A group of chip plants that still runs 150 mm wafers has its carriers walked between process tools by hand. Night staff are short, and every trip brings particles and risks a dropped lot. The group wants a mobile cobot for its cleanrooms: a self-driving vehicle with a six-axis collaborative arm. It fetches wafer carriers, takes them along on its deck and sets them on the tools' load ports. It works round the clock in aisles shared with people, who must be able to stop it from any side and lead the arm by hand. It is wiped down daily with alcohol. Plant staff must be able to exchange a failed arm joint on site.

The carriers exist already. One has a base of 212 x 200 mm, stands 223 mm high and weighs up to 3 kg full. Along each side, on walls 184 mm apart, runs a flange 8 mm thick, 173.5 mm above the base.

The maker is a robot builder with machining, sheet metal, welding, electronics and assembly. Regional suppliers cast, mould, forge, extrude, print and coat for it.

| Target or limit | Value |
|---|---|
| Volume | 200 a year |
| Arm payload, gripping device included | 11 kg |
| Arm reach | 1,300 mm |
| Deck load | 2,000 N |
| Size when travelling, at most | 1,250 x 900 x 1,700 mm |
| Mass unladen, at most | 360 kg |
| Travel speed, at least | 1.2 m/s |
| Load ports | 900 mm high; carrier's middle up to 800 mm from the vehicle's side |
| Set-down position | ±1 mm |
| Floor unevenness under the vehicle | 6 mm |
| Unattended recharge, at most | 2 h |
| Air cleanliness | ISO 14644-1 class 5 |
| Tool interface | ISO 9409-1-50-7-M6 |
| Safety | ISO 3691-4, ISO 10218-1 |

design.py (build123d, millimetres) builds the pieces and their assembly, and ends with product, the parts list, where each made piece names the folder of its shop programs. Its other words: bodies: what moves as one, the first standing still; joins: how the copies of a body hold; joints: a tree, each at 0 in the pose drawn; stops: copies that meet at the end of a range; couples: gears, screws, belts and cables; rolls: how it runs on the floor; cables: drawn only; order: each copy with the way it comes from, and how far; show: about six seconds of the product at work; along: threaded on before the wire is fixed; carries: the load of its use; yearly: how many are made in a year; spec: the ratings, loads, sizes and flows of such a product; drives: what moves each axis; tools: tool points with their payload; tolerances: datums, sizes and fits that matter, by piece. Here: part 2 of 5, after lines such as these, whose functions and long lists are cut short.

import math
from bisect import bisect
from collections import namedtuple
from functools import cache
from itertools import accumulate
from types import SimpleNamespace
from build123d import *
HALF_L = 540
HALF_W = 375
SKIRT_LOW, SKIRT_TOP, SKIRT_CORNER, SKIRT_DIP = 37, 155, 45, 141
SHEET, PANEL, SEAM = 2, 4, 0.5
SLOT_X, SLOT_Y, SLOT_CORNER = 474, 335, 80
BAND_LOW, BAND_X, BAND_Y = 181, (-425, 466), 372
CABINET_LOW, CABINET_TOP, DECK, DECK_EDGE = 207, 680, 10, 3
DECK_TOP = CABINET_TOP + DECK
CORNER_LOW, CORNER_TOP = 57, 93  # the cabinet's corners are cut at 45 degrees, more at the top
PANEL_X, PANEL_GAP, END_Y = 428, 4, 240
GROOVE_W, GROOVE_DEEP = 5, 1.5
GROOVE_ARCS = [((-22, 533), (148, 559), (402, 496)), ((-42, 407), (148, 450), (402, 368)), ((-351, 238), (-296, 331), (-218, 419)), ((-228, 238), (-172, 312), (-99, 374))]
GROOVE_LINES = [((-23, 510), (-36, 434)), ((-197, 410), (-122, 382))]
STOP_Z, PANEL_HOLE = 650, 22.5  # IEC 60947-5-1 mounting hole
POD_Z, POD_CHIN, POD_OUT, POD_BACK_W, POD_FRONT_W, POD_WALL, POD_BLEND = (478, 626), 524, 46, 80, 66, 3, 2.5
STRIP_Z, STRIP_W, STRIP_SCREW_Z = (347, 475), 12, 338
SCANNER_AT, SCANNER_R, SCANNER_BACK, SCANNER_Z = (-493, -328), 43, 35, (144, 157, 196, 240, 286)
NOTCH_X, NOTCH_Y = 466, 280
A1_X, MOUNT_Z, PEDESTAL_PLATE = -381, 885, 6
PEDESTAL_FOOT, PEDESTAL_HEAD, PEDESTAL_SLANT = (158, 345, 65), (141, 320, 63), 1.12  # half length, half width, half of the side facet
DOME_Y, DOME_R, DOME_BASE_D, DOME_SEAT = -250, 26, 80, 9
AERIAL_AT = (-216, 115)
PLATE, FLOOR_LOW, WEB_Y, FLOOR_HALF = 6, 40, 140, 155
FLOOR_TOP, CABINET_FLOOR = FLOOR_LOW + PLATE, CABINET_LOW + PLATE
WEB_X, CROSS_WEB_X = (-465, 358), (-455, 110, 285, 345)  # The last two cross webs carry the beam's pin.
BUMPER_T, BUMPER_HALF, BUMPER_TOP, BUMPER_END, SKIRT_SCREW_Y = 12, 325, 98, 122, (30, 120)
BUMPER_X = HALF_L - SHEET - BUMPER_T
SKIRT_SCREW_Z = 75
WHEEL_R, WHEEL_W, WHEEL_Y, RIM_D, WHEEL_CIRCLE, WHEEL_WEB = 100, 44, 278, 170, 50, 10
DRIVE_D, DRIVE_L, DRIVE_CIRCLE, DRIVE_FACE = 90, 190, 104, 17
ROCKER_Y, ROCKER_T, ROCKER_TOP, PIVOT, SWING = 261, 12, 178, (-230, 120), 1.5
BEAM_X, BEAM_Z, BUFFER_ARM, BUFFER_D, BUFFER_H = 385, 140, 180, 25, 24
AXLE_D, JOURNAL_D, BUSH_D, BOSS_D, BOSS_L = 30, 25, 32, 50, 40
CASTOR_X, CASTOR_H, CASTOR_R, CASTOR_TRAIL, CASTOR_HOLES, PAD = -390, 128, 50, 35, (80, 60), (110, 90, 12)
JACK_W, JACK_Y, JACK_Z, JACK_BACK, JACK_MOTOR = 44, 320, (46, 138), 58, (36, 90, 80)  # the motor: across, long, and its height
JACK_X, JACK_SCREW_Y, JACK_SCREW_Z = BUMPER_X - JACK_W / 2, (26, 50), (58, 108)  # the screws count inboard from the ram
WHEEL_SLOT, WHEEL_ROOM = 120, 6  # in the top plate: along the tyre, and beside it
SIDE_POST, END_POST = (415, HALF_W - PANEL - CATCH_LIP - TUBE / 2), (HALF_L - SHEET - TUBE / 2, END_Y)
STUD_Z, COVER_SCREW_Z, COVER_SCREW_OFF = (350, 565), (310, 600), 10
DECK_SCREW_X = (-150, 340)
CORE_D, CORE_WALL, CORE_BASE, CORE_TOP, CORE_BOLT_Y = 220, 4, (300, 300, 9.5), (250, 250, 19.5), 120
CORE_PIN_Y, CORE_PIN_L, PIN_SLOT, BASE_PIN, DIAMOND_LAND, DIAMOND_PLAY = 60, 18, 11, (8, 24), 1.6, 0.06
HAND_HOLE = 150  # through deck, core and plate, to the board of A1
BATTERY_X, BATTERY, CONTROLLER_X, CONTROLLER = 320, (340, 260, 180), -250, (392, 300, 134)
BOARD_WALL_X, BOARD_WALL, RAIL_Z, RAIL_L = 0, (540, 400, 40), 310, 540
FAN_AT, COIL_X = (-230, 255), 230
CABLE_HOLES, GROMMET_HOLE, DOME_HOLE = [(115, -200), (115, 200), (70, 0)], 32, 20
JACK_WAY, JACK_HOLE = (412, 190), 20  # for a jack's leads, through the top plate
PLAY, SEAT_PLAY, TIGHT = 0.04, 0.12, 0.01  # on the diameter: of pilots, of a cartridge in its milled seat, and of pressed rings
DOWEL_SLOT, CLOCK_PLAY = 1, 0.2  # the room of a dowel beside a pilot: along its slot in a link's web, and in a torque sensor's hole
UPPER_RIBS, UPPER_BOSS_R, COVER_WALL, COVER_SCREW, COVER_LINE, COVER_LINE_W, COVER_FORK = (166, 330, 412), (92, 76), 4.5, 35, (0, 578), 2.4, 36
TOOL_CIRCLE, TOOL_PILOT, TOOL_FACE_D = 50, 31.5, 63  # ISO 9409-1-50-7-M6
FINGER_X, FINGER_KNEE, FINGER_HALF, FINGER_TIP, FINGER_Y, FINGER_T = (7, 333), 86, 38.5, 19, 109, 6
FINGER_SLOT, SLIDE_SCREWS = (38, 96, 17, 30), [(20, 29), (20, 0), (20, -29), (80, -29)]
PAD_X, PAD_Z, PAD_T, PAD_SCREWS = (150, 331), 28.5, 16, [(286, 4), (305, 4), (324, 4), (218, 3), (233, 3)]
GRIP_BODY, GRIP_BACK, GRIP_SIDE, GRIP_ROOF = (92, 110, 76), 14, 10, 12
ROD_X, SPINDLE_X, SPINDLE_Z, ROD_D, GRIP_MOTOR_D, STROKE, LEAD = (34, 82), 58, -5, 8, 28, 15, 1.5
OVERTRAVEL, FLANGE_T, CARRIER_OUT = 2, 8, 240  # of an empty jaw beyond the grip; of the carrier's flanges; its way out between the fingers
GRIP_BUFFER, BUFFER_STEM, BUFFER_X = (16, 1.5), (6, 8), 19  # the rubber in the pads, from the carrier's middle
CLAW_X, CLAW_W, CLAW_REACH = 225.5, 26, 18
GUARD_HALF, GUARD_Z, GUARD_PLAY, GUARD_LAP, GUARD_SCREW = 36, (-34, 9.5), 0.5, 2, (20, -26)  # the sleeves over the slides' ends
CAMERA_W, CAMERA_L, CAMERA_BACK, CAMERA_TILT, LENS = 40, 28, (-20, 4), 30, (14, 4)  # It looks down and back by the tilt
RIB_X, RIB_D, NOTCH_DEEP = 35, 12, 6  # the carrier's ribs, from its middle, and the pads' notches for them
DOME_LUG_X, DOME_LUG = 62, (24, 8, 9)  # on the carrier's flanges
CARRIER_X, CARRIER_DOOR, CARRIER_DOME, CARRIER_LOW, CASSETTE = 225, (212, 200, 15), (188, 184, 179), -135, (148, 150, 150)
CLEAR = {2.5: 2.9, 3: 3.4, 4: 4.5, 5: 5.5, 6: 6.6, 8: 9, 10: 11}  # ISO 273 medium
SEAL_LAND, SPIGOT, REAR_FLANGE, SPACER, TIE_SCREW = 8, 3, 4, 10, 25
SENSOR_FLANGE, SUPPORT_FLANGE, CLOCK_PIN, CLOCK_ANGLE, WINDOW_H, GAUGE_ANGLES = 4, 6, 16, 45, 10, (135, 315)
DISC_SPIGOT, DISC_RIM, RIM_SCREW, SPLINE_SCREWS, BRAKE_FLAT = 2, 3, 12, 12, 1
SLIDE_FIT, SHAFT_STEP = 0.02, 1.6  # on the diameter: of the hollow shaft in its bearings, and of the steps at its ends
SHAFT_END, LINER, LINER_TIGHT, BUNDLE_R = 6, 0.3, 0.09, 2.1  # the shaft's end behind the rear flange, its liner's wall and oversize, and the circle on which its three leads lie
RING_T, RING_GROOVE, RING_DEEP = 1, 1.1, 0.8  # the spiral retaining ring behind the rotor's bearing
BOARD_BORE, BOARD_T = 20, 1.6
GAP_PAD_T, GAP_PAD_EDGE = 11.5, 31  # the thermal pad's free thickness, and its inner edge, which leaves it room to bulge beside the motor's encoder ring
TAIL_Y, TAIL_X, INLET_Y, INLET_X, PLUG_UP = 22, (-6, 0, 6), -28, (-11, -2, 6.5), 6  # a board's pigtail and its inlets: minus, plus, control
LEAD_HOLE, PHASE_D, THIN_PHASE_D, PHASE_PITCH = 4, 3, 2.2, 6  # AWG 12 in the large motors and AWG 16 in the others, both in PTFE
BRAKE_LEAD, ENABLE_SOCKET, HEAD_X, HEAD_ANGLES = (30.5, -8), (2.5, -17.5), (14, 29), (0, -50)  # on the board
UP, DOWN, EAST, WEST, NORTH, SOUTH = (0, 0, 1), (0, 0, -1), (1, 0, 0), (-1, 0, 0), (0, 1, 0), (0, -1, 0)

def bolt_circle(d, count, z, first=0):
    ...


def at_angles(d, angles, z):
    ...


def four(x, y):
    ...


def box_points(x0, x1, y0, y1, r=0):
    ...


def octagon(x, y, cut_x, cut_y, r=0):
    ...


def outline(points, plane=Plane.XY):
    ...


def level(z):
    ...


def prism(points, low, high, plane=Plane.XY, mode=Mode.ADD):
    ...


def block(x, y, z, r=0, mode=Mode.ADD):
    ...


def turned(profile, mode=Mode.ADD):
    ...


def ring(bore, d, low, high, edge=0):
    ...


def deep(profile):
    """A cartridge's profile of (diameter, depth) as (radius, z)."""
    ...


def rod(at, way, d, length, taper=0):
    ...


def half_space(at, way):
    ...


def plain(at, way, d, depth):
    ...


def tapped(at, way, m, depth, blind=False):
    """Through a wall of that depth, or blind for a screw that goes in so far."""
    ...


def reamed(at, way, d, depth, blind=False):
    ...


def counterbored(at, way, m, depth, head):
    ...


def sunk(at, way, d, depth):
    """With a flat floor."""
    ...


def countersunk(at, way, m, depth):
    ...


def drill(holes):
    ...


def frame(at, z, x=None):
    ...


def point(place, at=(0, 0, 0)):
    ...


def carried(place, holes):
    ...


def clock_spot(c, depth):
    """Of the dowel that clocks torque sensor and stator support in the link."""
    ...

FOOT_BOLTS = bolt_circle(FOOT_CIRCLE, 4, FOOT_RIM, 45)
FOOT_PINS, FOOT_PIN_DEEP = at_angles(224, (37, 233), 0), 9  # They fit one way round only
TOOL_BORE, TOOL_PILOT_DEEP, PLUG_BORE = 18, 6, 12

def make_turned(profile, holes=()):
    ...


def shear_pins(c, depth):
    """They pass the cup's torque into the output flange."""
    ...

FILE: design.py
def make_shaft_liner(c):
    """The leads twist in it. Its flared end lies on the shaft's."""
    d, bore, last = c.shaft[0] + LINER_TIGHT, c.shaft[0] - 2 * LINER, c.rear + SHAFT_END
    return make_turned(deep([(bore, -SPIGOT), (d, -SPIGOT), (d, last), (d + 2, last), (d + 2, last + LINER), (bore, last + LINER, LINER)]))


def torque_sensor_profile(c):
    """A thin cage that carries the circular spline and nothing else. Its spigot clamps the roller bearing's outer ring."""
    bore, relief, spigot, pilot = c.cage - 2 * c.cage_wall, (c.roller[0] + c.roller[1]) / 2 + 6, c.roller[1] - PLAY, c.tube[0] - PLAY
    mouth = [(bore, c.housing_end), (relief, c.housing_end), (relief, c.roller_end, -0.3)] if relief > bore else [(bore, c.roller_end, -0.3)]
    return deep([*mouth, (spigot, c.roller_end, -0.5), (spigot, c.housing_end), (c.outer - 0.5, c.housing_end, -0.3), (c.outer - 0.5, c.sensor_back, -0.3), (pilot, c.sensor_back), (pilot, c.sensor_back + 2, -0.4),
                 (c.cage, c.sensor_back + 2), (c.cage, c.spline_start + 2, -0.3), (c.spline[0] + PLAY, c.spline_start + 2, -0.5), (c.spline[0] + PLAY, c.spline_start), (c.cup + 4, c.spline_start), (c.cup + 4, c.sensor_floor), (bore, c.sensor_floor)])


def torque_sensor_holes(c):
    return [*(plain(p, DOWN, CLEAR[c.m], SENSOR_FLANGE) for p in at_angles(c.circle, [0, 180, *c.bolt_angles], -c.housing_end)), plain(clock_spot(c, c.housing_end), DOWN, c.pin + CLOCK_PLAY, SENSOR_FLANGE),
            *(plain(p, DOWN, CLEAR[c.spline_m], c.floor) for p in bolt_circle(c.spline_circle, SPLINE_SCREWS, -c.sensor_floor))]


def make_torque_sensor(c):
    """Four windows leave four shear webs. These work at about 40 MPa and 750 microstrain under the peak torque, which is 1.5 mV/V."""
    with BuildPart() as part:
        turned(torque_sensor_profile(c))
        for side in (Plane.XZ, Plane.YZ):
            with BuildSketch(side):
                with Locations((0, -c.gauge)):
                    SlotOverall(c.window, WINDOW_H)
            extrude(amount=c.outer, both=True, mode=Mode.SUBTRACT)
        drill(torque_sensor_holes(c))
    return part.part


def stator_support_profile(c):
    """Its sleeve passes round the torque sensor to a flange on the link's ledge, and so leads the heat of motor, brake, gear and inverter into the casting."""
    g, big, (bore, sleeve) = c.gear_end, c.big[2] + 0.02, c.tube
    return deep([(bore, c.sensor_back, -0.5), (c.outer - 0.5, c.sensor_back, -0.3), (c.outer - 0.5, c.ledge, -0.5), (sleeve, c.ledge), (sleeve, g + 14, -1), (c.barrel, g + 14), (c.barrel, c.brake_end, -0.5),
                 (c.stator + 0.06, c.brake_end, -0.5), (c.stator + 0.06, c.stack_start), (c.stator - 7, c.stack_start), (c.stator - 7, g + 11), (big, g + 11, -0.3), (big, c.bearing_start), (big - 4, c.bearing_start), (big - 4, g + 0.5), (bore, g + 0.5)])


def ring_groove(c):
    """Diameter, and z of both walls."""
    return c.big[2] + 2 * RING_DEEP, -c.bearing_end - RING_GROOVE, -c.bearing_end


def stator_support_holes(c):
    return [*(plain(p, DOWN, CLEAR[c.m], SUPPORT_FLANGE) for p in at_angles(c.circle, c.bolt_angles, -c.sensor_back)), *(tapped(p, DOWN, c.m, SUPPORT_FLANGE) for p in bolt_circle(c.circle, 2, -c.sensor_back)),
            reamed(clock_spot(c, c.sensor_back), DOWN, c.pin, SUPPORT_FLANGE), *(tapped(p, UP, 3, 6, True) for p in bolt_circle(c.support_circle, 3, -c.brake_end, 90))]


def gauge_ways(c):
    """The strain gauges' leads pass these before their contacts are pushed into the plugs."""
    end = c.brake_end if 2 * c.gauge_r < c.barrel else c.gear_end + 14
    return [plain(p, UP, c.gauge_hole, end - c.gear_end - 0.5) for p in at_angles(2 * c.gauge_r, GAUGE_ANGLES, -end)]


def make_stator_support(c):
    with BuildPart() as part:
        turned(stator_support_profile(c))
        turned(ring(0, *ring_groove(c)), Mode.SUBTRACT)
        drill(stator_support_holes(c) + gauge_ways(c))
    return part.part


def make_retaining_ring(c):
    d, _, face = ring_groove(c)
    return make_ring(c.big[2] - 4, d, face - RING_T, face)


def rotor_carrier_profile(c):
    bore, hub, floor = c.shaft[1] + 2, c.big[1], c.hub_end + 6
    return deep([(bore, c.hub_end, -0.3), (hub - 0.02, c.hub_end, -0.3), (hub - 0.02, c.bearing_end), (hub + 4, c.bearing_end), (hub + 4, floor), (c.rotor[0] + 4, floor, -0.3), (c.rotor[0] + 4, c.stack_start), (c.rotor[0] - 0.06, c.stack_start),
                 (c.rotor[0] - 0.06, c.stack_end, -0.5), (c.sleeve[1] + 2, c.stack_end), (c.sleeve[1] + 2, c.brake_start), (c.sleeve[1], c.brake_start), (c.sleeve[1], c.rear + 2.5, -0.5), (c.sleeve[0], c.rear + 2.5, -0.3), (c.sleeve[0], floor), (bore, floor)])


def rotor_carrier_holes(c):
    return [plain(p, DOWN, CLEAR[c.hub_m], 6) for p in bolt_circle(c.hub_circle, 4, -c.hub_end)]


def make_rotor_carrier(c):
    """The flat on its sleeve drives the brake's hub."""
    with BuildPart() as part:
        turned(rotor_carrier_profile(c))
        block((-20, 20), (c.sleeve[1] / 2 - BRAKE_FLAT, c.sleeve[1]), (-c.board, -c.brake_start), mode=Mode.SUBTRACT)
        drill(rotor_carrier_holes(c))
    return part.part


def rear_flange_profile(c):
    return ring(c.sleeve[1] + 2, c.barrel + 1, -c.rear, -c.brake_end)


def motor_leads(c):
    """The three phases and the winding's thermistor pass outside the brake's disc."""
    return [*((c.lead_r, k * PHASE_PITCH) for k in (-1, 0, 1)), (-c.lead_r, 0)]


def lead_spots(c):
    """Where the motor's and the brake's leads pass the rear flange."""
    return [(x, y, -c.rear) for x, y in (*motor_leads(c), (-BRAKE_LEAD[0], BRAKE_LEAD[1]))]


def gauge_spots(c, z):
    """Where the gauges' leads pass the rear flange and the board, if they don't go round them."""
    return at_angles(2 * c.gauge_r, GAUGE_ANGLES, z) if 2 * c.gauge_r < c.barrel else []


def rear_flange_holes(c):
    return [*(plain(p, UP, CLEAR[3], REAR_FLANGE) for p in bolt_circle(c.support_circle, 3, -c.rear, 90)), *(countersunk(p, UP, 3, REAR_FLANGE) for p in bolt_circle(c.brake_circle, 3, -c.rear, 30)),
            *(plain(p, UP, LEAD_HOLE, REAR_FLANGE) for p in lead_spots(c) + gauge_spots(c, -c.rear))]


def make_rear_flange(c):
    return make_turned(rear_flange_profile(c), rear_flange_holes(c))


def board_screws(c, z=0):
    return bolt_circle(c.support_circle, 3, z, 90)


WIRE_HOLE, TOOL_WIRE_HOLE, SOCKET_PIN = 3, 1.6, 4.2


def make_drive_board(c, tail_hole=WIRE_HOLE):
    """It faces away from its cartridge, so its x is the cartridge's -x."""
    holes = [*((x, y, 3.2) for x, y, _ in board_screws(c)), *((-x, y, LEAD_HOLE) for x, y, _ in gauge_spots(c, 0)), *((x, INLET_Y, SOCKET_PIN) for x in INLET_X[:2]),
             *((x, TAIL_Y, tail_hole) for x in TAIL_X[:2]), *((-x, y, WIRE_HOLE) for x, y in motor_leads(c)[:3])]
    return make_turned(ring(BOARD_BORE, c.board_d, 0, BOARD_T), [plain((x, y, 0), UP, d, BOARD_T) for x, y, d in holes])


def make_ring(bore, d, low, high):
    return make_turned(ring(bore, d, low, high))


def make_race(bore, d, width, outer, share=0.32):
    path = bore + share * (d - bore)
    return make_ring(path + 0.5, d, 0, width) if outer else make_ring(bore, path, 0, width)


def make_roller_race(c, outer):
    return make_race(*c.roller, outer, 0.5)


def make_lip_seal(c):
    land, d = c.seal
    lip, rim = land - 0.6, d + 0.3  # as it is before it is fitted
    return make_turned(deep([(land + 3, 1), (rim, 1), (rim, SEAL_LAND - 0.5), (d - 3, SEAL_LAND - 0.5), (d - 3, 3), (land + 5, 3), (land + 3, 6), (lip, 6), (lip, 5)]))


def circular_spline_holes(c):
    return [tapped(p, DOWN, c.spline_m, c.spline[1]) for p in bolt_circle(c.spline_circle, SPLINE_SCREWS, -c.spline_start)]


def make_circular_spline(c):
    return make_turned(deep([(c.cup + 0.6, c.spline_start), (c.spline[0], c.spline_start, -0.3), (c.spline[0], c.gear_end, -0.3), (c.cup + 0.6, c.gear_end)]), circular_spline_holes(c))


def make_flexspline(c):
    t, boss = c.cup_start, c.boss
    profile = [(c.shaft[1] + 0.1, t), (boss, t), (boss, t + 1), (c.cup, t + 1, 2), (c.cup, c.gear_end - 1), (c.cup - 1.6, c.gear_end - 1), (c.cup - 1.6, t + 1.8, 1.2), (boss, t + 1.8), (boss, t + c.cup_boss), (c.shaft[1] + 0.1, t + c.cup_boss)]
    return make_turned(deep(profile), [*(plain(p, DOWN, CLEAR[c.cup_m], c.cup_boss) for p in bolt_circle(c.cup_circle, 6, -t)), *(reamed(p, DOWN, c.cup_m, c.cup_boss) for p in shear_pins(c, t))])


def wave_generator_holes(c):
    return [tapped(p, UP, c.hub_m, 5.5) for p in bolt_circle(c.hub_circle, 4, -c.hub_end)]


def make_wave_generator(c):
    g, front, (_, _, small, width), hub, bore = c.gear_end, c.gear_end - c.wave, c.small, c.big[1] + TIGHT, c.small[2] - 4
    profile = [(small - TIGHT, front), (c.cup - 2, front, -0.5), (c.cup - 2, g - 1), (hub + 4, g - 1), (hub + 4, c.bearing_start), (hub, c.bearing_start), (hub, c.hub_end, -0.3), (c.shaft[1] + 2, c.hub_end),
               (c.shaft[1] + 2, front + 2 * width + 0.5), (bore, front + 2 * width + 0.5), (bore, front + 2 * width), (small - TIGHT, front + 2 * width)]
    return make_turned(deep(profile), wave_generator_holes(c))


def make_stator(c):
    bore, coil, a, b = c.rotor[1] + 1, c.stator - 9, c.stack_start, c.stack_end
    return make_turned(deep([(bore, a - 6), (coil, a - 6, 1.5), (coil, a), (c.stator, a), (c.stator, b), (coil, b), (coil, b + 5, 1.5), (bore, b + 5)]))


def make_rotor(c):
    return make_ring(*c.rotor, -c.stack_end, -c.stack_start)


def brake_holes(c):
    return [tapped(p, UP, 3, 8) for p in bolt_circle(c.brake_circle, 3, -c.brake_end, 30)]


def brake_sizes(c):
    """Diameters of hub and disc."""
    return c.sleeve[1] + 6, 2 * c.lead_r - 6


def make_brake_yoke(c):
    """With its armature and counter plate, released."""
    a, (bore, slot) = c.brake_start, (d + room for d, room in zip(brake_sizes(c), (1, 0.4)))
    profile = [(bore, a), (c.stator - 0.1, a, -0.5), (c.stator - 0.1, c.brake_end), (bore, c.brake_end), (bore, a + 3.4), (slot, a + 3.4), (slot, a + 1.4), (bore, a + 1.4)]
    return make_turned(deep(profile), [*brake_holes(c), *(plain((x, y, -a), DOWN, LEAD_HOLE, c.brake) for x, y in motor_leads(c))])


def four_flats(d, mode=Mode.ADD):
    """The section of a brake's hub."""
    add(Face(Wire.make_circle(d / 2)) & Face.make_rect(d - 2 * BRAKE_FLAT, d - 2 * BRAKE_FLAT), mode=mode)


def make_brake_hub(c):
    bore = c.sleeve[1] + PLAY
    with BuildPart() as part:
        with BuildSketch(level(-c.brake_start)) as sketch:
            four_flats(brake_sizes(c)[0])
            Circle(bore / 2, mode=Mode.SUBTRACT)
        extrude(sketch.sketch, -8)
        block((-8, 8), (bore / 2 - BRAKE_FLAT, bore / 2 + 0.3), (-c.brake_start - 8, -c.brake_start))
    return part.part


def make_brake_disc(c):
    """It floats on the hub's flats."""
    hub, disc = brake_sizes(c)
    with BuildPart() as part:
        with BuildSketch(level(-c.brake_start - 1.6)) as sketch:
            Circle(disc / 2)
            four_flats(hub + 0.06, Mode.SUBTRACT)
        extrude(sketch.sketch, -1.6)
    return part.part


def make_motor_ring(c):
    t, bore = c.rear, c.sleeve[1] + 0.05
    return make_turned(deep([(bore, t + 0.5), (56, t + 0.5), (56, t + 6), (44, t + 6), (44, t + 2.5), (bore, t + 2.5)]))


def make_output_ring(c):
    return make_ring(c.shaft[1] - SHAFT_STEP + 0.05, 42, -c.rear - 6, -c.rear - 3)


def make_lead_bush():
    bore, r = PHASE_D / 2 + 0.1, LEAD_HOLE / 2 + 0.1
    return make_turned([(bore, -0.8), (r + 0.7, -0.8), (r + 0.7, 0), (r, 0), (r, REAR_FLANGE), (bore, REAR_FLANGE)])


def make_gap_pad(c):
    """It lies under the board's transistors and leads their heat into the rear flange. It is drawn free; the board squeezes it to the spacers' height."""
    half, z = min(19, c.support_circle / 4 - 4), (-SPACER, GAP_PAD_T - SPACER)
    with BuildPart() as part:
        block((-c.lead_r - 6, -GAP_PAD_EDGE), (-half, half), z)
        block((-c.lead_r - 3, 3 - c.lead_r), (-PHASE_PITCH - 3.5, PHASE_PITCH + 3.5), z, 2, Mode.SUBTRACT)
    return part.part


COUPLING_HALF, COUPLING_AT = 14, (UPPER_RIBS[1], 0, -26)


def make_coupling():
    with BuildPart() as part:
        block((-4, 4), (-26, 26), (0, 3), 2)
        block((-COUPLING_HALF, COUPLING_HALF), (-9, 9), (3, 21), 2)
    return part.part


def make_strain_relief():
    """It is bonded to the board over the pigtail's pads, and grips its three leads."""
    with BuildPart() as part:
        block((TAIL_X[0] - 3, TAIL_X[2] + 3), (TAIL_Y - 3.5, TAIL_Y + 3.5), (0, 3), 1.5)
        drill([plain((x, TAIL_Y, 0), UP, 3.8, 3) for x in TAIL_X])
    return part.part


def make_read_head():
    with BuildPart() as part:
        block(HEAD_X, (-6, 6), (-SPACER + 6.5, 0))
    return part.part


def make_strain_gauge(c):
    half = math.degrees(8 / c.cage)
    with BuildPart() as part:
        revolve(outline(ring(c.cage, c.cage + 1.2, -c.gauge - 3.5, 3.5 - c.gauge), Plane.XZ.rotated((0, 0, -half))), Axis.Z, 2 * half)
    return part.part


def make_spacer():
    with BuildPart() as part:
        with BuildSketch():
            RegularPolygon(2.75, 6, major_radius=False)
        extrude(amount=SPACER)
        add(rod((0, 0, 0), DOWN, 3, 10))
        drill([tapped((0, 0, SPACER), DOWN, 3, 7)])
    return part.part


# ================================================================ gripper: x along the tool axis, z up
def make_plate(points, thickness, holes=(), windows=()):
    with BuildPart() as part:
        prism(points, 0, thickness)
        for window in windows:
            prism(window, 0, thickness, mode=Mode.SUBTRACT)
        if holes:
            drill(holes)
    return part.part


FINGER_POINTS = [(FINGER_X[0], -FINGER_HALF, 2), (FINGER_KNEE, -FINGER_HALF, 60), (FINGER_X[1], FINGER_TIP, 2), (FINGER_X[1], FINGER_HALF, 2), (FINGER_X[0], FINGER_HALF, 2)]
FINGER_HOLES = [plain((x, z, FINGER_T), DOWN, CLEAR[m], FINGER_T) for x, z, m in [*((x, z, 4) for x, z in SLIDE_SCREWS), *((x, PAD_Z, m) for x, m in PAD_SCREWS)]]


def make_finger():
    return make_plate(FINGER_POINTS, FINGER_T, FINGER_HOLES, [box_points(*FINGER_SLOT, 1.5)])


PAD_POINTS = box_points(*PAD_X, PAD_Z - 10, PAD_Z + 10, 2)
BUFFER_SPOTS = [(CARRIER_X + side * BUFFER_X, PAD_Z, PAD_T) for side in (-1, 1)]
PAD_HOLES = [*(tapped((x, PAD_Z, PAD_T), DOWN, m, PAD_T) for x, m in PAD_SCREWS), *(plain(p, DOWN, BUFFER_STEM[0], PAD_T) for p in BUFFER_SPOTS)]


PAD_NOTCHES = [box_points(x - RIB_D / 2 - 0.25, x + RIB_D / 2 + 0.25, PAD_Z - 22, PAD_Z + 22) for x in (CARRIER_X - RIB_X, CARRIER_X + RIB_X)]


def make_finger_pad():
    with BuildPart() as part:
        prism(PAD_POINTS, 0, PAD_T)
        for notch in PAD_NOTCHES:
            prism(notch, PAD_T - NOTCH_DEEP, PAD_T, mode=Mode.SUBTRACT)
        drill(PAD_HOLES)
    return part.part


def make_grip_buffer():
    (d, t), r, length = GRIP_BUFFER, BUFFER_STEM[0] / 2 + 0.1, BUFFER_STEM[1]
    return make_turned([(0, -length), (r, -length, -0.8), (r, 0), (d / 2, 0), (d / 2, t, 0.5), (0, t)])


CLAW_SCREWS = [x for x, m in PAD_SCREWS if m == 3]


def make_finger_claw():
    """It stands on a finger's outer face, y = 0, and reaches in over the carrier's flange. Its leg rises toward the tip, as a lead-in."""
    heel = PAD_Z + 10 + FLANGE_T + SHEET - 0.9
    with BuildPart() as part:
        prism(band([(SHEET, PAD_Z - 7), (SHEET, heel), (-CLAW_REACH, heel + 2)], SHEET), -CLAW_W / 2, CLAW_W / 2, Plane.YZ)
        drill([plain((x - CLAW_X, 0, PAD_Z), NORTH, CLEAR[3], SHEET) for x in CLAW_SCREWS])
    return part.part


SLIDE_L, SLIDE_PLATE, BUSH_END = FINGER_Y - GRIP_BODY[1] / 2 - OVERTRAVEL, 8, 20
SLIDE_POINTS = [(10, -37, 3), (91, -37, 3), (91, SPINDLE_Z + 13, 3), (31, SPINDLE_Z + 13, 7), (31, 37, 3), (10, 37, 3)]
BLOCK_HALF, BLOCK_Z, BLOCK_R = 33, (SPINDLE_Z - 11, SPINDLE_Z + 11), 3
SLIDE_BLOCK = box_points(SPINDLE_X - BLOCK_HALF, SPINDLE_X + BLOCK_HALF, *BLOCK_Z, BLOCK_R)


def slide_holes(hand):
    """The slide lies on its finger's face, z = 0, and reaches in to z = hand x its length."""
    way = (0, 0, hand)
    return [*(tapped((x, z, 0), way, 4, SLIDE_PLATE) for x, z in SLIDE_SCREWS), *(sunk((x, SPINDLE_Z, 0), way, 12, BUSH_END + 1) for x in ROD_X), *(reamed((x, SPINDLE_Z, 0), way, 10, SLIDE_L) for x in ROD_X),
            reamed((SPINDLE_X, SPINDLE_Z, 0), way, 14, SLIDE_L)]


def make_slide(hand):
    with BuildPart() as part:
        prism(SLIDE_POINTS, 0, SLIDE_PLATE)
        prism(SLIDE_BLOCK, SLIDE_PLATE, SLIDE_L)
        drill(slide_holes(1))
        if hand < 0:
            mirror(about=Plane.XY, mode=Mode.REPLACE)
    return part.part


GUARD_L, GUARD_SEAT = OVERTRAVEL + STROKE + GUARD_LAP, 8
GUARD_POINTS = box_points(-GUARD_HALF, GUARD_HALF, *GUARD_Z, 4)
GUARD_WINDOW = box_points(-BLOCK_HALF - GUARD_PLAY, BLOCK_HALF + GUARD_PLAY, BLOCK_Z[0] - GUARD_PLAY, BLOCK_Z[1] + GUARD_PLAY, BLOCK_R + GUARD_PLAY)
GUARD_SPOTS = [(side * GUARD_SCREW[0], GUARD_SCREW[1]) for side in (-1, 1)]
GUARD_HOLES = [counterbored((x, z, GUARD_L), DOWN, 4, GUARD_L, GUARD_L - GUARD_SEAT) for x, z in GUARD_SPOTS]


def make_slide_guard():
    """It stands on the body's side, and the slide's end never leaves it. The slide's plate stops 25 short of it, which is room for a finger (ISO 13854)"""
    return make_plate(GUARD_POINTS, GUARD_L, GUARD_HOLES, [GUARD_WINDOW])


GRIP_L, GRIP_HALF, GRIP_LOW = GRIP_BODY[0], GRIP_BODY[1] / 2, -GRIP_BODY[2] / 2
GRIP_POCKET = box_points(GRIP_SIDE - GRIP_HALF, GRIP_HALF - GRIP_SIDE, GRIP_LOW + 5, GRIP_ROOF - 4, 9)
GRIP_BOLTS = [(GRIP_BACK, y, z) for y, z, _ in at_angles(TOOL_CIRCLE, (45, 135, 270), 0)]  # two over the roof, and one under the motor, behind the lid
GRIP_LID_SCREWS = [(side * (GRIP_HALF - GRIP_SIDE / 2), z) for side in (1, -1) for z in (GRIP_LOW + 7, GRIP_ROOF - 6)]
GRIP_FRONT_HOLES = [tapped((GRIP_L, y, z), WEST, 3, 6, True) for y, z in GRIP_LID_SCREWS]
GRIP_BACK_HOLES = [plain((-4, 0, 0), EAST, PLUG_BORE, GRIP_BACK + 4), reamed((0, TOOL_CIRCLE / 2, 0), EAST, 6, GRIP_BACK), *(plain((0, y, z), EAST, CLEAR[6], GRIP_BACK) for _, y, z in GRIP_BOLTS)]
GRIP_SIDE_HOLES = {side: [*(reamed((x, side * GRIP_HALF, SPINDLE_Z), (0, -side, 0), ROD_D, GRIP_SIDE + 1) for x in ROD_X),
                          *(tapped((SPINDLE_X + x, side * GRIP_HALF, z), (0, -side, 0), 4, GRIP_SIDE + 1) for x, z in GUARD_SPOTS)] for side in (-1, 1)}

def make_gripper_body():
    with BuildPart() as part:
        block((FINGER_X[0], GRIP_BACK), (-GRIP_HALF, GRIP_HALF), (GRIP_LOW, -GRIP_LOW))
        block((GRIP_BACK, GRIP_L), (-GRIP_HALF, GRIP_HALF), (GRIP_LOW, GRIP_ROOF))
        add([rod((0, 0, 0), EAST, TOOL_FACE_D, FINGER_X[0]), rod((0, 0, 0), WEST, TOOL_PILOT - PLAY, 4)])
        prism(GRIP_POCKET, GRIP_BACK, GRIP_L, Plane.YZ, Mode.SUBTRACT)
        drill([*GRIP_FRONT_HOLES, *GRIP_BACK_HOLES, *GRIP_SIDE_HOLES[-1], *GRIP_SIDE_HOLES[1], plain((SPINDLE_X, -GRIP_HALF, SPINDLE_Z), NORTH, GRIP_MOTOR_D + 0.05, 2 * GRIP_HALF)])
    return part.part


CAMERA_HOLES, CAMERA_LEAD_Z = [(-14, -14), (14, -14)], -14


def make_gripper_lid():
    return make_plate(box_points(-GRIP_HALF, GRIP_HALF, GRIP_LOW, GRIP_ROOF, 1), SHEET, [*(plain((y, z, 0), UP, CLEAR[3], SHEET) for y, z in GRIP_LID_SCREWS + CAMERA_HOLES), plain((0, CAMERA_LEAD_Z, 0), UP, 6, SHEET)])


def make_gripper_camera():
    """A wedge on the lid. Its lens looks down between the gripper's body and the carrier, so it sees the station's mark with the carrier in the fingers."""
    (low, high), drop = CAMERA_BACK, CAMERA_L * math.tan(math.radians(CAMERA_TILT))
    with BuildPart() as part:
        prism([(low, 0), (high, 0), (high, CAMERA_L, 3), (low - drop, CAMERA_L, 1)], -CAMERA_W / 2, CAMERA_W / 2, Plane.YZ)
        add(rod((0, low - drop / 2, CAMERA_L / 2), (0, -CAMERA_L, -drop), *LENS))
        drill([tapped((y, z, 0), UP, 3, 8) for y, z in CAMERA_HOLES])
    return part.part


ROD_HALF = FINGER_Y - BUSH_END + STROKE


def make_guide_rod():
    return make_turned(ring(0, ROD_D - 0.02, -ROD_HALF, ROD_HALF, 0.4), [tapped((0, 0, side * ROD_HALF), (0, 0, -side), 5, 12) for side in (1, -1)])


def make_guide_bush():
    bore = ROD_D / 2 + 0.015
    return make_turned([(bore, 0), (5.9, 0), (5.9, 1), (5.025, 1), (5.025, 30), (bore, 30)])


def make_gripper_stator():
    return make_turned([(4.5, -GRIP_HALF), (GRIP_MOTOR_D / 2, -GRIP_HALF), (GRIP_MOTOR_D / 2, GRIP_HALF), (4.5, GRIP_HALF), (4.5, 30.1), (8.1, 30.1), (8.1, -30.1), (4.5, -30.1)])


def make_carrier_door():
    l, w, h = CARRIER_DOOR
    with BuildPart() as part:
        block((-l / 2, l / 2), (-w / 2, w / 2), (0, h), 8)
        chamfer(part.edges().group_by(Axis.Z)[0], 2)
    return part.part


def make_carrier_dome():
    l, w, h = CARRIER_DOME
    ledge = PAD_Z + 10 - CARRIER_LOW - CARRIER_DOOR[2]
    with BuildPart() as part:
        block((-l / 2, l / 2), (-w / 2, w / 2), (0, h), 10)
        fillet(part.edges().group_by(Axis.Z)[-1], 5)
        block((-l / 2 + 14, l / 2 - 14), (-w / 2 - 13, w / 2 + 13), (ledge, ledge + FLANGE_T), 6)
        add([rod((x, y, ledge - 20), UP, RIB_D, 20) for x, y in four(RIB_X, w / 2)])
        for x in (-DOME_LUG_X, DOME_LUG_X):
            block((x - DOME_LUG[0] / 2, x + DOME_LUG[0] / 2), (-w / 2 - DOME_LUG[1], w / 2 + DOME_LUG[1]), (ledge + FLANGE_T, ledge + FLANGE_T + DOME_LUG[2]), 3)
        block((2.5 - l / 2, l / 2 - 2.5), (2.5 - w / 2, w / 2 - 2.5), (0, h - 3), 8, Mode.SUBTRACT)
    return part.part


def make_cassette():
    """For 25 wafers of 150 mm at a pitch of 4.76 mm (SEMI E1)."""
    l, w, h = CASSETTE
    with BuildPart() as part:
        block((-l / 2, l / 2), (-w / 2, w / 2), (0, h), 4)
        block((8 - l / 2, l / 2), (8 - w / 2, w / 2 - 8), (6, h - 6), 0, Mode.SUBTRACT)
        add([Solid.make_box(l - 8, w - 6, 2, Plane((8 - l / 2, 3 - w / 2, 17 + 4.76 * k))) for k in range(25)], mode=Mode.SUBTRACT)
        add([Solid.make_box(l - 24, 1.5, 3, Plane((12 - l / 2, side * w / 2 - 0.75, z))) for side in (1, -1) for z in (45, 62)])
    return part.part


def make_carrier_knob():
    return make_turned([(0, 0), (10, 0), (10, 8), (15, 10, 2), (15, 29, 4), (0, 29)])


# ================================================================ vehicle, outside
def band(path, thickness):
    """The outline of a folded sheet, from its outer face's corners, which turn left."""
    ways = [(Vector(b) - Vector(a)).normalized() for a, b in zip(path, path[1:])]
    normals = [Vector(-w.Y, w.X) for w in ways]
    inward = [normals[0], *((a + b) / (1 + a.dot(b)) for a, b in zip(normals, normals[1:])), normals[-1]]
    bent = lambda k, r: r * (0 < k < len(path) - 1)
    return [*((*p, bent(k, 2 * thickness)) for k, p in enumerate(path)), *[(p[0] + n.X * thickness, p[1] + n.Y * thickness, bent(k, thickness)) for k, (p, n) in enumerate(zip(path, inward))][::-1]]


def half_octagon(x, y, left, right):
    return [(-x, -SEAM / 2), (-x, left - y), (left - x, -y), (x - right, -y), (x, right - y), (x, -SEAM / 2)]


SKIRT_SCREWS = [(side * HALF_L, -y, SKIRT_SCREW_Z) for side in (1, -1) for y in SKIRT_SCREW_Y]


def make_skirt():
    with BuildPart() as part:
        prism(band(half_octagon(HALF_L, HALF_W, SKIRT_CORNER, SKIRT_CORNER), SHEET), SKIRT_LOW, SKIRT_TOP - SHEET)
        prism([(-HALF_L - 1, SKIRT_DIP), (-478, SKIRT_DIP), (-460, SKIRT_TOP), (-HALF_L - 1, SKIRT_TOP)], NOTCH_Y, HALF_W + 1, Plane.XZ, Mode.SUBTRACT)
        drill([plain(p, (-p[0] / HALF_L, 0, 0), CLEAR[5], SHEET) for p in SKIRT_SCREWS])
    return part.part


def make_skirt_ledge():
    x, y = SLOT_X - 8, SLOT_Y - 8
    outer = [(-HALF_L, -SEAM / 2), (-HALF_L, -NOTCH_Y), (-470, 4 - NOTCH_Y, 20), (-436, 44 - HALF_W, 20), (-460, -HALF_W), (HALF_L - SKIRT_CORNER, -HALF_W, 4), (HALF_L, SKIRT_CORNER - HALF_W, 4), (HALF_L, -SEAM / 2)]
    return make_plate([*outer, *[(*p, 0) for p in half_octagon(x, y, SLOT_CORNER, 8)][::-1]], SHEET)


def make_slot_wall():
    with BuildPart() as part:
        prism(band(half_octagon(SLOT_X, SLOT_Y, SLOT_CORNER, 12), SHEET), SKIRT_TOP, CABINET_LOW - 1)
    return part.part


def make_band():
    with BuildPart() as part:
        prism(band([(-BAND_Y, CABINET_LOW - 1), (-BAND_Y, BAND_LOW), (-SLOT_Y, BAND_LOW)], SHEET), *BAND_X, Plane.YZ)
    return part.part


PANEL_STUDS = [(side * SIDE_POST[0], z) for side in (1, -1) for z in STUD_Z]


def groove_paths():
    return [*(Edge.make_three_point_arc(*arc) for arc in GROOVE_ARCS), *(Edge.make_line(*line) for line in GROOVE_LINES)]


def make_side_panel():
    """It lies on its back: y is the height above the floor."""
    with BuildPart() as part:
        block((-PANEL_X, PANEL_X), (CABINET_LOW, CABINET_TOP - SEAM), (0, PANEL), 1)
        for path in groove_paths():
            with BuildSketch(level(PANEL)):
                SlotArc(path, GROOVE_W)
            extrude(amount=-GROOVE_DEEP, mode=Mode.SUBTRACT)
    return part.part


def corner_face(hand, z):
    """A place on the slanted face of the near corner at x of that sign: z out of it, y up."""
    cut = CORNER_LOW + (CORNER_TOP - CORNER_LOW) * (z - CABINET_LOW) / (CABINET_TOP - CABINET_LOW)
    return frame((hand * (HALF_L - cut / 2), cut / 2 - HALF_W, z), (hand, -1, (CORNER_TOP - CORNER_LOW) / (CABINET_TOP - CABINET_LOW)), (1, hand, 0))


def leaning_shell(low, high, z0, z1):
    """A wall of sheet between two convex outlines whose sides are parallel, with bent corners."""
    def solid(inset, r):
        room = Solid.make_box(3000, 3000, z1 - z0 + 2 * inset + 40, Plane((-1500, -1500, z0 - inset - 20)))
        for a, b, c in zip(low, low[1:] + low[:1], high):
            corner = Vector(*a[:2], z0)
            out = (Vector(*b[:2], z0) - corner).cross(Vector(*c[:2], z1) - corner).normalized()
            room = room.split(Plane(corner - out * inset, z_dir=out), Keep.BOTTOM)
        return room.fillet(r, [e for e in room.edges() if abs((e @ 0).Z - (e @ 1).Z) > 1])
    return (solid(0, 2 * SHEET) - solid(SHEET, SHEET)) & Solid.make_box(3000, 3000, z1 - z0, Plane((-1500, -1500, z0)))


POD_SCREWS, CLINCH_HOLE = [(0, 30), (0, -66)], 5.4
POD_MIDDLE = (POD_Z[0] + POD_Z[1]) / 2 + 20
STRIP_MIDDLE, STRIP_L = sum(STRIP_Z) / 2, STRIP_Z[1] - STRIP_Z[0]


def make_corner_cover(hand):
    """The near corner at x of that sign; the left one has the scanner's notch."""
    on_face = lambda z, holes: carried(corner_face(1, z), holes)
    with BuildPart() as part:
        add(leaning_shell(*([p[:2] for p in octagon(HALF_L, HALF_W, cut, cut)] for cut in (CORNER_LOW, CORNER_TOP)), CABINET_LOW, CABINET_TOP))
        block((PANEL_X + PANEL_GAP, HALF_L + 1), (-HALF_W - 1, -END_Y - SEAM), (CABINET_LOW, CABINET_TOP - SEAM), mode=Mode.INTERSECT)
        drill([*(plain((HALF_L, -END_Y - COVER_SCREW_OFF, z), WEST, CLEAR[4], SHEET) for z in COVER_SCREW_Z), *on_face(STOP_Z, [plain((0, 0, 0), DOWN, PANEL_HOLE, SHEET)]),
               *on_face(POD_MIDDLE, [*(plain((x, y, 0), DOWN, CLEAR[5], SHEET) for x, y in POD_SCREWS), plain((0, 0, 0), DOWN, 10, SHEET)]), *on_face(STRIP_SCREW_Z, [plain((0, 0, 0), DOWN, CLINCH_HOLE, SHEET)])])
        prism(box_points(-STRIP_W / 2 + 2, STRIP_W / 2 - 2, 2 - STRIP_L / 2, STRIP_L / 2 - 2, 2), -SHEET, 0, Plane(corner_face(1, STRIP_MIDDLE)), Mode.SUBTRACT)
        if hand < 0:
            block((NOTCH_X, HALF_L + 1), (-HALF_W - 1, -NOTCH_Y), (0, SCANNER_Z[-1] + 2), mode=Mode.SUBTRACT)
            mirror(about=Plane.YZ, mode=Mode.REPLACE)
    return part.part


def make_corner_pod():
    """A radome for a radio aerial, in the coordinates of the corner's face. Its top is level and its front plumb. What it holds is"""
    lean = math.degrees(math.atan((CORNER_TOP - CORNER_LOW) / math.sqrt(2) / (CABINET_TOP - CABINET_LOW)))

    def hull(inset):
        top, chin, low = POD_Z[1] - POD_MIDDLE - inset, POD_CHIN - POD_MIDDLE + inset / 2, POD_Z[0] - POD_MIDDLE + 1.5 * inset
        back, front, out = POD_BACK_W / 2 - inset, POD_FRONT_W / 2 - inset, POD_OUT - inset
        side = Solid.extrude(outline([(low - 6, -1), (chin, out), (top, out), (top, -10), (low - 6, -10)], Plane.YZ.offset(-60)), (120, 0, 0))
        plan = Solid.extrude(outline([(-back - 1.5, -10), (back + 1.5, -10), (front, out + 1), (-front, out + 1)], Plane.XZ.offset(-150)), (0, -300, 0))
        cheeks = [half_space((way * back, chin - 12, 0), (way, -0.62, 0.42)) for way in (1, -1)]
        return Rot(lean, 0, 0) * (side & plan).cut(*cheeks)
    with BuildPart() as part:
        add(hull(0))
        fillet([edge for edge in part.edges() if edge.bounding_box().max.Z > 1], POD_BLEND)
        add(hull(POD_WALL).cut(*(rod((x, y, -12), UP, 9.8, 80, -0.6) for x, y in POD_SCREWS)), mode=Mode.SUBTRACT)
        split(bisect_by=Plane.XY)
        add([rod((x, y, 0), UP, 3.9, depth, 0.55) for (x, y), depth in zip(POD_SCREWS, (42, 25))], mode=Mode.SUBTRACT)
    return part.part


def make_light_strip():
    with BuildPart() as part:
        block((-STRIP_W / 2, STRIP_W / 2), (-STRIP_L / 2, STRIP_L / 2), (0, 4), 2)
        block((2.2 - STRIP_W / 2, STRIP_W / 2 - 2.2), (2.2 - STRIP_L / 2, STRIP_L / 2 - 2.2), (-8, 0), 2)
    return part.part


def make_button_body():
    return make_turned([(0, -42), (10.5, -42), (10.5, -12), (11, -12), (11, 0), (15, 0), (15, 3), (10, 5), (8, 12), (0, 12)])


def make_button_head():
    return make_turned([(0, 12), (8, 12), (13.5, 17), (13.5, 24, 3), (0, 26)])


def make_main_switch():
    with BuildPart() as part:
        turned([(0, -50), (10.5, -50), (10.5, -12), (11, -12), (11, 0), (20, 0), (20, 6, 1), (0, 6)])
        block((-5, 5), (-18, 18), (6, 18), 3)
    return part.part


def make_service_socket():
    return make_turned([(0, -30), (10.5, -30), (10.5, -12), (11, -12), (11, 0), (14, 0), (14, 10, 2), (0, 10)])


END_CONTROLS, CAMERA_Z, CAMERA_SCREW_Y = [(y, 560) for y in range(-175, 176, 70)], 420, 52
END_SCREWS = [(side * (END_Y - COVER_SCREW_OFF), z) for side in (1, -1) for z in COVER_SCREW_Z]


def make_end_panel(controls):
    """One end panel has the controls, the other the air's inlet"""
    holes = [*(plain((y, z, 0), UP, CLEAR[4], SHEET) for y, z in END_SCREWS + [(CAMERA_SCREW_Y, CAMERA_Z), (-CAMERA_SCREW_Y, CAMERA_Z)]), *(plain((y, z, 0), UP, PANEL_HOLE, SHEET) for y, z in END_CONTROLS * controls)]
    vents = [] if controls else [box_points(y - 50, y + 50, z - 2.5, z + 2.5, 2.5) for y in (-60, 60) for z in range(520, 592, 12)]
    return make_plate(box_points(SEAM - END_Y, END_Y - SEAM, CABINET_LOW, CABINET_TOP - SEAM, 1), SHEET, holes, [box_points(-40, 40, CAMERA_Z - 10, CAMERA_Z + 10, 10), *vents])


def make_depth_camera():
    with BuildPart() as part:
        block((-62, 62), (-15, 15), (-27, 0), 8)
        block((-39.5, 39.5), (-9.5, 9.5), (0, SHEET), 9.5)
        drill([tapped((side * CAMERA_SCREW_Y, 0, 0), DOWN, 4, 10) for side in (1, -1)])
    return part.part


CORE_BOLTS, CORE_PINS = four(END_POST[0] + A1_X, CORE_BOLT_Y), four(END_POST[0] + A1_X, CORE_PIN_Y)[::2]
DECK_SCREWS = [(x, side * SIDE_POST[1]) for x in DECK_SCREW_X for side in (1, -1)]
PEDESTAL_SCREWS = [(x, 38 - PEDESTAL_FOOT[1]) for x in (-30, 30)]
DECK_POINTS = octagon(HALF_L, HALF_W, CORNER_TOP, CORNER_TOP, 5)
DECK_HOLES = [*(plain((A1_X + x, y, 0), UP, CLEAR[8], DECK) for x, y in CORE_BOLTS), reamed((A1_X + CORE_PINS[1][0], CORE_PINS[1][1], 0), UP, BASE_PIN[0], DECK), *(tapped((x, y, 0), UP, 5, 5, True) for x, y in DECK_SCREWS),
              *(plain((A1_X + x, side * y, 0), UP, CLEAR[4], DECK) for x, y in PEDESTAL_SCREWS for side in (1, -1)), tapped((*AERIAL_AT, 0), UP, 5, DECK), plain((A1_X, DOME_Y, 0), UP, DOME_HOLE, DECK), plain((A1_X, 0, 0), UP, HAND_HOLE, DECK)]


# One of the core's pins stands in a hole, and the other in a slot that points at it
DECK_SLOT = Pos(A1_X + CORE_PINS[0][0], CORE_PINS[0][1]) * Rot(0, 0, math.degrees(math.atan2(*CORE_PINS[0][::-1])))


def make_deck():
    with BuildPart() as part:
        prism(DECK_POINTS, 0, DECK)
        fillet(part.edges().group_by(Axis.Z)[-1], DECK_EDGE)
        with BuildSketch():
            with Locations(DECK_SLOT):
                SlotOverall(PIN_SLOT, BASE_PIN[0])
        extrude(amount=DECK, mode=Mode.SUBTRACT)
        drill(DECK_HOLES)
    return part.part


def pedestal_outline(size, r=0):
    x, y, facet = size
    return octagon(x, y, x - facet, (x - facet) * PEDESTAL_SLANT, r)


PEDESTAL_H = MOUNT_Z - PEDESTAL_PLATE - DECK_TOP


def make_pedestal_cover():
    """Half of the faceted cover, with a foot folded in from its side facet. The foot's bend has a relief at each end"""
    y, lean = PEDESTAL_FOOT[1], (PEDESTAL_FOOT[1] - PEDESTAL_HEAD[1]) / PEDESTAL_H
    with BuildPart() as part:
        add(leaning_shell(*([p[:2] for p in pedestal_outline(size)] for size in (PEDESTAL_FOOT, PEDESTAL_HEAD)), 0, PEDESTAL_H))
        split(bisect_by=Plane.XZ.offset(SEAM / 2))
        split(bisect_by=level(SEAM))
        block((-53, 53), (-y - 1, 20 - y), (-1, 8), mode=Mode.SUBTRACT)
        prism(band([(12 * lean - y, 12), (-y, 0), (48 - y, 0)], SHEET), -50, 50, Plane.YZ)
        drill([plain((x, v, 0), UP, CLINCH_HOLE, SHEET) for x, v in PEDESTAL_SCREWS])
    return part.part


DOME_SCREWS = [(x, DOME_Y + y) for x, y, _ in bolt_circle(56, 3, 0, 90)]


def make_pedestal_plate():
    holes = [*(plain((x, y, 0), UP, CLEAR[10], PEDESTAL_PLATE) for x, y, _ in FOOT_BOLTS), *(plain((x, y, 0), UP, CLEAR[4], PEDESTAL_PLATE) for x, y in DOME_SCREWS),
             *(plain(p, UP, BASE_PIN[0] + 0.5, PEDESTAL_PLATE) for p in FOOT_PINS), plain((0, 0, 0), UP, HAND_HOLE, PEDESTAL_PLATE), plain((0, DOME_Y, 0), UP, DOME_HOLE, PEDESTAL_PLATE)]
    return make_plate(pedestal_outline(PEDESTAL_HEAD, 4), PEDESTAL_PLATE, holes)


DOME_SEAT_PROFILE = ring(DOME_HOLE + 8, DOME_BASE_D + 4, 0, DOME_SEAT, 0.5)
DOME_SEAT_HOLES = [plain((x, y - DOME_Y, DOME_SEAT), DOWN, CLEAR[4], DOME_SEAT) for x, y in DOME_SCREWS]
DOME_HOLES = [tapped((x, y - DOME_Y, 0), UP, 4, 5.5) for x, y in DOME_SCREWS]


def make_dome_seat():
    return make_turned(DOME_SEAT_PROFILE, DOME_SEAT_HOLES)


def make_dome_sensor():
    return make_turned([(0, 0), (DOME_BASE_D / 2, 0), (DOME_BASE_D / 2, 7, 1.5), (DOME_R, 7), (DOME_R, 42, DOME_R - 0.5), (0, 42)], DOME_HOLES)


def make_aerial():
    return make_turned([(0, -DECK), (2.5, -DECK), (2.5, 0), (4, 0), (3.5, 32, 3), (0, 32)])


# A scanner looks along its +x, and hangs upside down.
SCANNER_HOLES = [tapped((-SCANNER_BACK, y, 265), EAST, 5, 10) for y in (-16, 16)]


def scanner_case(low, high):
    prism([(-SCANNER_BACK, -30, 3), (-20, -SCANNER_R, 5), (SCANNER_R, -SCANNER_R, SCANNER_R - 1), (SCANNER_R, SCANNER_R, SCANNER_R - 1), (-20, SCANNER_R, 5), (-SCANNER_BACK, 30, 3)], low, high)


def make_scanner_head():
    with BuildPart() as part:
        scanner_case(*SCANNER_Z[3:])
        drill(SCANNER_HOLES)
    return part.part


def make_scanner_optics():
    cap, window, case = SCANNER_Z[:3]
    with BuildPart() as part:
        turned([(0, cap), (SCANNER_R - 4, cap, 3), (SCANNER_R - 3, window, 1), (SCANNER_R - 6, window), (SCANNER_R - 9, case - 12, 20), (SCANNER_R - 16, case), (0, case)])
        scanner_case(case, SCANNER_Z[3])
    return part.part


# ================================================================ chassis, running gear and frame
BRACKET_SCREWS = [(-SCANNER_BACK - 28, y) for y in (-14, 14)]
SCANNERS = [Rot(0, 0, turn) * Pos(*SCANNER_AT) * Rot(0, 0, 225) for turn in (0, 180)]


def make_scanner_bracket():
    with BuildPart() as part:
        prism(band([(-SCANNER_BACK - 42, CABINET_FLOOR), (-SCANNER_BACK, CABINET_FLOOR), (-SCANNER_BACK, 280)], PANEL), -25, 25, Plane.XZ)
        drill([*(plain(hole.at, WEST, CLEAR[5], PANEL) for hole in SCANNER_HOLES), *(plain((x, y, CABINET_FLOOR), UP, CLEAR[5], PANEL) for x, y in BRACKET_SCREWS)])
    return part.part


COIL_SCREWS = [(COIL_X + x, y) for x, y in four(85, 110)]
FLOOR_HOLES = [*(tapped((x, y, PLATE), DOWN, 5, PLATE) for x, y in COIL_SCREWS), *(tapped((x, 0, PLATE), DOWN, 6, PLATE) for x in (-400, 480))]


def make_floor_plate():
    return make_plate(box_points(-BUMPER_X, BUMPER_X, -FLOOR_HALF, FLOOR_HALF, 3), PLATE, [*FLOOR_HOLES, plain((COIL_X, 0, 0), UP, 30, PLATE)], [box_points(-340, -70, -100, 100, 20)])


def make_side_web():
    """Its y is the height above the floor. A tongue at each end carries a bumper plate."""
    holes, (rear, front) = [plain((*PIVOT, 0), UP, AXLE_D + 0.3, PLATE), plain((0, WHEEL_R + 3, 0), UP, DRIVE_D + 16, PLATE)], WEB_X
    points = [(-BUMPER_X, FLOOR_TOP), (BUMPER_X, FLOOR_TOP), (BUMPER_X, BUMPER_TOP), (front, BUMPER_TOP, 12), (front, CABINET_LOW), (rear, CABINET_LOW), (rear, BUMPER_TOP, 12), (-BUMPER_X, BUMPER_TOP)]
    return make_plate(points, PLATE, holes, [box_points(x, x + 150, 80, 170, 20) for x in (-440, 125)])


def make_cross_web():
    half = WEB_Y - PLATE / 2
    return make_plate(box_points(-half, half, FLOOR_TOP, CABINET_LOW), PLATE, [plain((0, BEAM_Z, 0), UP, AXLE_D + 0.3, PLATE), *(plain((y, 125, 0), UP, 50, PLATE) for y in (-80, 80))])


def make_outrigger():
    """It props the top plate under the posts, in line with a cross web."""
    root = WEB_Y + PLATE / 2
    return make_plate([(root, 120), (268, CABINET_LOW - 20, 3), (268, CABINET_LOW), (root, CABINET_LOW)], PLATE)


JACK_SCREWS = [(y, z) for y in JACK_SCREW_Y for z in JACK_SCREW_Z]
BUMPER_HOLES = [*(tapped((side * y, SKIRT_SCREW_Z, BUMPER_T), DOWN, 5, BUMPER_T) for side in (1, -1) for y in SKIRT_SCREW_Y),
                *(countersunk((side * (JACK_Y - y), z, BUMPER_T), DOWN, 8, BUMPER_T) for side in (1, -1) for y, z in JACK_SCREWS)]


def make_bumper_plate():
    """It backs the skirt, and has a jack behind each end."""
    half = [(BUMPER_HALF, FLOOR_LOW, 3), (BUMPER_HALF, BUMPER_END, 5), (JACK_Y - JACK_BACK - 8, BUMPER_END, 20), (FLOOR_HALF, BUMPER_TOP, 20)]
    return make_plate([*half, *((-y, *rest) for y, *rest in half[::-1])], BUMPER_T, BUMPER_HOLES)


BUFFERS = [*((PIVOT[0] + way * BUFFER_ARM, side * ROCKER_Y) for side in (-1, 1) for way in (-1, 1)), (BEAM_X, -BUFFER_ARM), (BEAM_X, BUFFER_ARM)]
BATTERY_SCREWS = [(BATTERY_X + x, y) for x, y in four(BATTERY[0] / 2 - 40, BATTERY[1] / 2 + 35)]
CONTROLLER_SCREWS = [(CONTROLLER_X + x, y) for x, y in four(CONTROLLER[0] / 2 - 40, CONTROLLER[1] / 2 + 12)]
FAN_SCREWS = [(FAN_AT[0] + x, FAN_AT[1] + y) for x, y in four(72, 45)]
WALL_SCREWS = [(BOARD_WALL_X - 22, y) for y in (-200, -60, 60, 200)]  # behind the wall, with nothing over them
TOP_PLATE_HOLES = [*(tapped((x, y, PLATE), DOWN, 6, PLATE) for x, y in BUFFERS + BATTERY_SCREWS),
                   *(tapped((x, y, PLATE), DOWN, 5, PLATE) for x, y in CONTROLLER_SCREWS + FAN_SCREWS + WALL_SCREWS + [tuple(point(place, p))[:2] for place in SCANNERS for p in BRACKET_SCREWS])]


def make_top_plate():
    """The tyres rise into its slots, so that only the buffers stop the rockers."""
    x, y, (sx, sy) = HALF_L - SHEET - 1, HALF_W - PANEL - 1, SCANNER_AT
    half = [(-x, -272, 2), (sx + 2, -272, 3), (-438, sy + 3, 3), (-438, -y, 2), (x - CORNER_LOW - 4, -y, 2), (x, CORNER_LOW + 4 - y, 2)]
    holes = [*TOP_PLATE_HOLES, *(plain((u, v, 0), UP, GROMMET_HOLE, PLATE) for u, v in CABLE_HOLES), plain((*FAN_AT, 0), UP, 100, PLATE), *(plain((u, v, 0), UP, JACK_HOLE, PLATE) for u, v in four(*JACK_WAY))]
    slots = [box_points(-WHEEL_SLOT / 2, WHEEL_SLOT / 2, *sorted((side * (WHEEL_Y - WHEEL_ROOM), side * (WHEEL_Y + WHEEL_W + WHEEL_ROOM))), 10) for side in (1, -1)]
    return make_plate([*half, *((-u, -v, r) for u, v, r in half)], PLATE, holes, [box_points(-380, -120, -110, 110, 20), box_points(135, 275, -110, 110, 20), *slots])


AXLE_HALF = ROCKER_Y + BOSS_L / 2 + 0.3
PIN_L = BEAM_X + BOSS_L / 2 + 0.3 - CROSS_WEB_X[2] + 12


def journal(end):
    return [(AXLE_D / 2, end - BOSS_L - 0.3, -0.3), (JOURNAL_D / 2 - 0.06, end - BOSS_L - 0.3), (JOURNAL_D / 2 - 0.06, end, -1), (0, end)]


AXLE_PROFILE = [*((r, -z, *rest) for r, z, *rest in journal(AXLE_HALF)[::-1]), *journal(AXLE_HALF)]
AXLE_HOLES = [tapped((0, 0, side * AXLE_HALF), (0, 0, -side), 8, 18, True) for side in (1, -1)]
PIN_PROFILE = [(0, 0), (AXLE_D / 2, 0, -1), *journal(PIN_L)]
PIN_HOLES = [tapped((0, 0, PIN_L), DOWN, 8, 18, True)]
BOSS_PROFILE = ring(BUSH_D, BOSS_D, -BOSS_L / 2, BOSS_L / 2, 0.8)


def make_rocker_axle():
    return make_turned(AXLE_PROFILE, AXLE_HOLES)


def make_beam_pin():
    return make_turned(PIN_PROFILE, PIN_HOLES)


def make_pivot_boss():
    return make_turned(BOSS_PROFILE)


PAD_TOP = CASTOR_H + PAD[2]
DRIVE_SCREWS = [(x, WHEEL_R + z) for x, z, _ in bolt_circle(DRIVE_CIRCLE, 4, 0, 45)]
ROCKER_HOLES = [tapped((x, z, ROCKER_T), DOWN, 6, ROCKER_T) for x, z in DRIVE_SCREWS]


def make_rocker():
    points = [(CASTOR_X - 40, PAD_TOP), (PIVOT[0] - 75, PAD_TOP, 12), (PIVOT[0] - 40, 80, 30), (-75, 80, 20), (-45, 36, 30), (64, 36, 45), (64, ROCKER_TOP, 45), (CASTOR_X - 40, ROCKER_TOP, 5)]
    return make_plate(points, ROCKER_T, [*ROCKER_HOLES, plain((*PIVOT, 0), UP, BOSS_D + 0.3, ROCKER_T), plain((0, WHEEL_R, 0), UP, DRIVE_D + 0.4, ROCKER_T)])


def make_cross_beam():
    half = [(60, 102, 30), (150, PAD_TOP, 20), (ROCKER_Y + 35, PAD_TOP), (ROCKER_Y + 35, ROCKER_TOP, 5)]
    return make_plate([*half, *((-y, *rest) for y, *rest in half[::-1])], ROCKER_T, [plain((0, BEAM_Z, 0), UP, BOSS_D + 0.3, ROCKER_T)])


CASTOR_SCREWS = four(CASTOR_HOLES[0] / 2, CASTOR_HOLES[1] / 2)
CASTOR_PAD_HOLES = [tapped((x, y, PAD[2]), DOWN, 8, PAD[2]) for x, y in CASTOR_SCREWS]


def make_castor_pad():
    return make_plate(box_points(-PAD[0] / 2, PAD[0] / 2, -PAD[1] / 2, PAD[1] / 2, 8), PAD[2], CASTOR_PAD_HOLES)


def make_castor_plate():
    with BuildPart() as part:
        block((-52, 52), (-41, 41), (CASTOR_H - 4, CASTOR_H), 8)
        turned([(0, CASTOR_H - 22), (12, CASTOR_H - 22), (12, CASTOR_H - 19.1), (8, CASTOR_H - 19.1), (8, CASTOR_H - 14), (34, CASTOR_H - 14), (34, CASTOR_H - 4), (0, CASTOR_H - 4)])
        drill([plain((x, y, CASTOR_H), DOWN, CLEAR[8], 4) for x, y in CASTOR_SCREWS])
    return part.part


def make_castor_fork():
    top = CASTOR_H - 14.05
    with BuildPart() as part:
        turned(ring(16.1, 68, top - 4.95, top))
        for y in (18, -22):
            prism([(-26, top - 4), (-CASTOR_TRAIL - 18, CASTOR_R - 12, 10), (-CASTOR_TRAIL + 12, CASTOR_R - 14, 10), (26, top - 4)], y, y + 4, Plane.XZ)
        add(rod((-CASTOR_TRAIL, -22, CASTOR_R), NORTH, 12, 44))
    return part.part


def make_castor_wheel():
    return make_turned([(6.05, -17.9), (14, -17.9), (14, -10), (38, -10), (38, -16), (CASTOR_R, -16, 4), (CASTOR_R, 16, 4), (38, 16), (38, 10), (14, 10), (14, 17.9), (6.05, 17.9)])
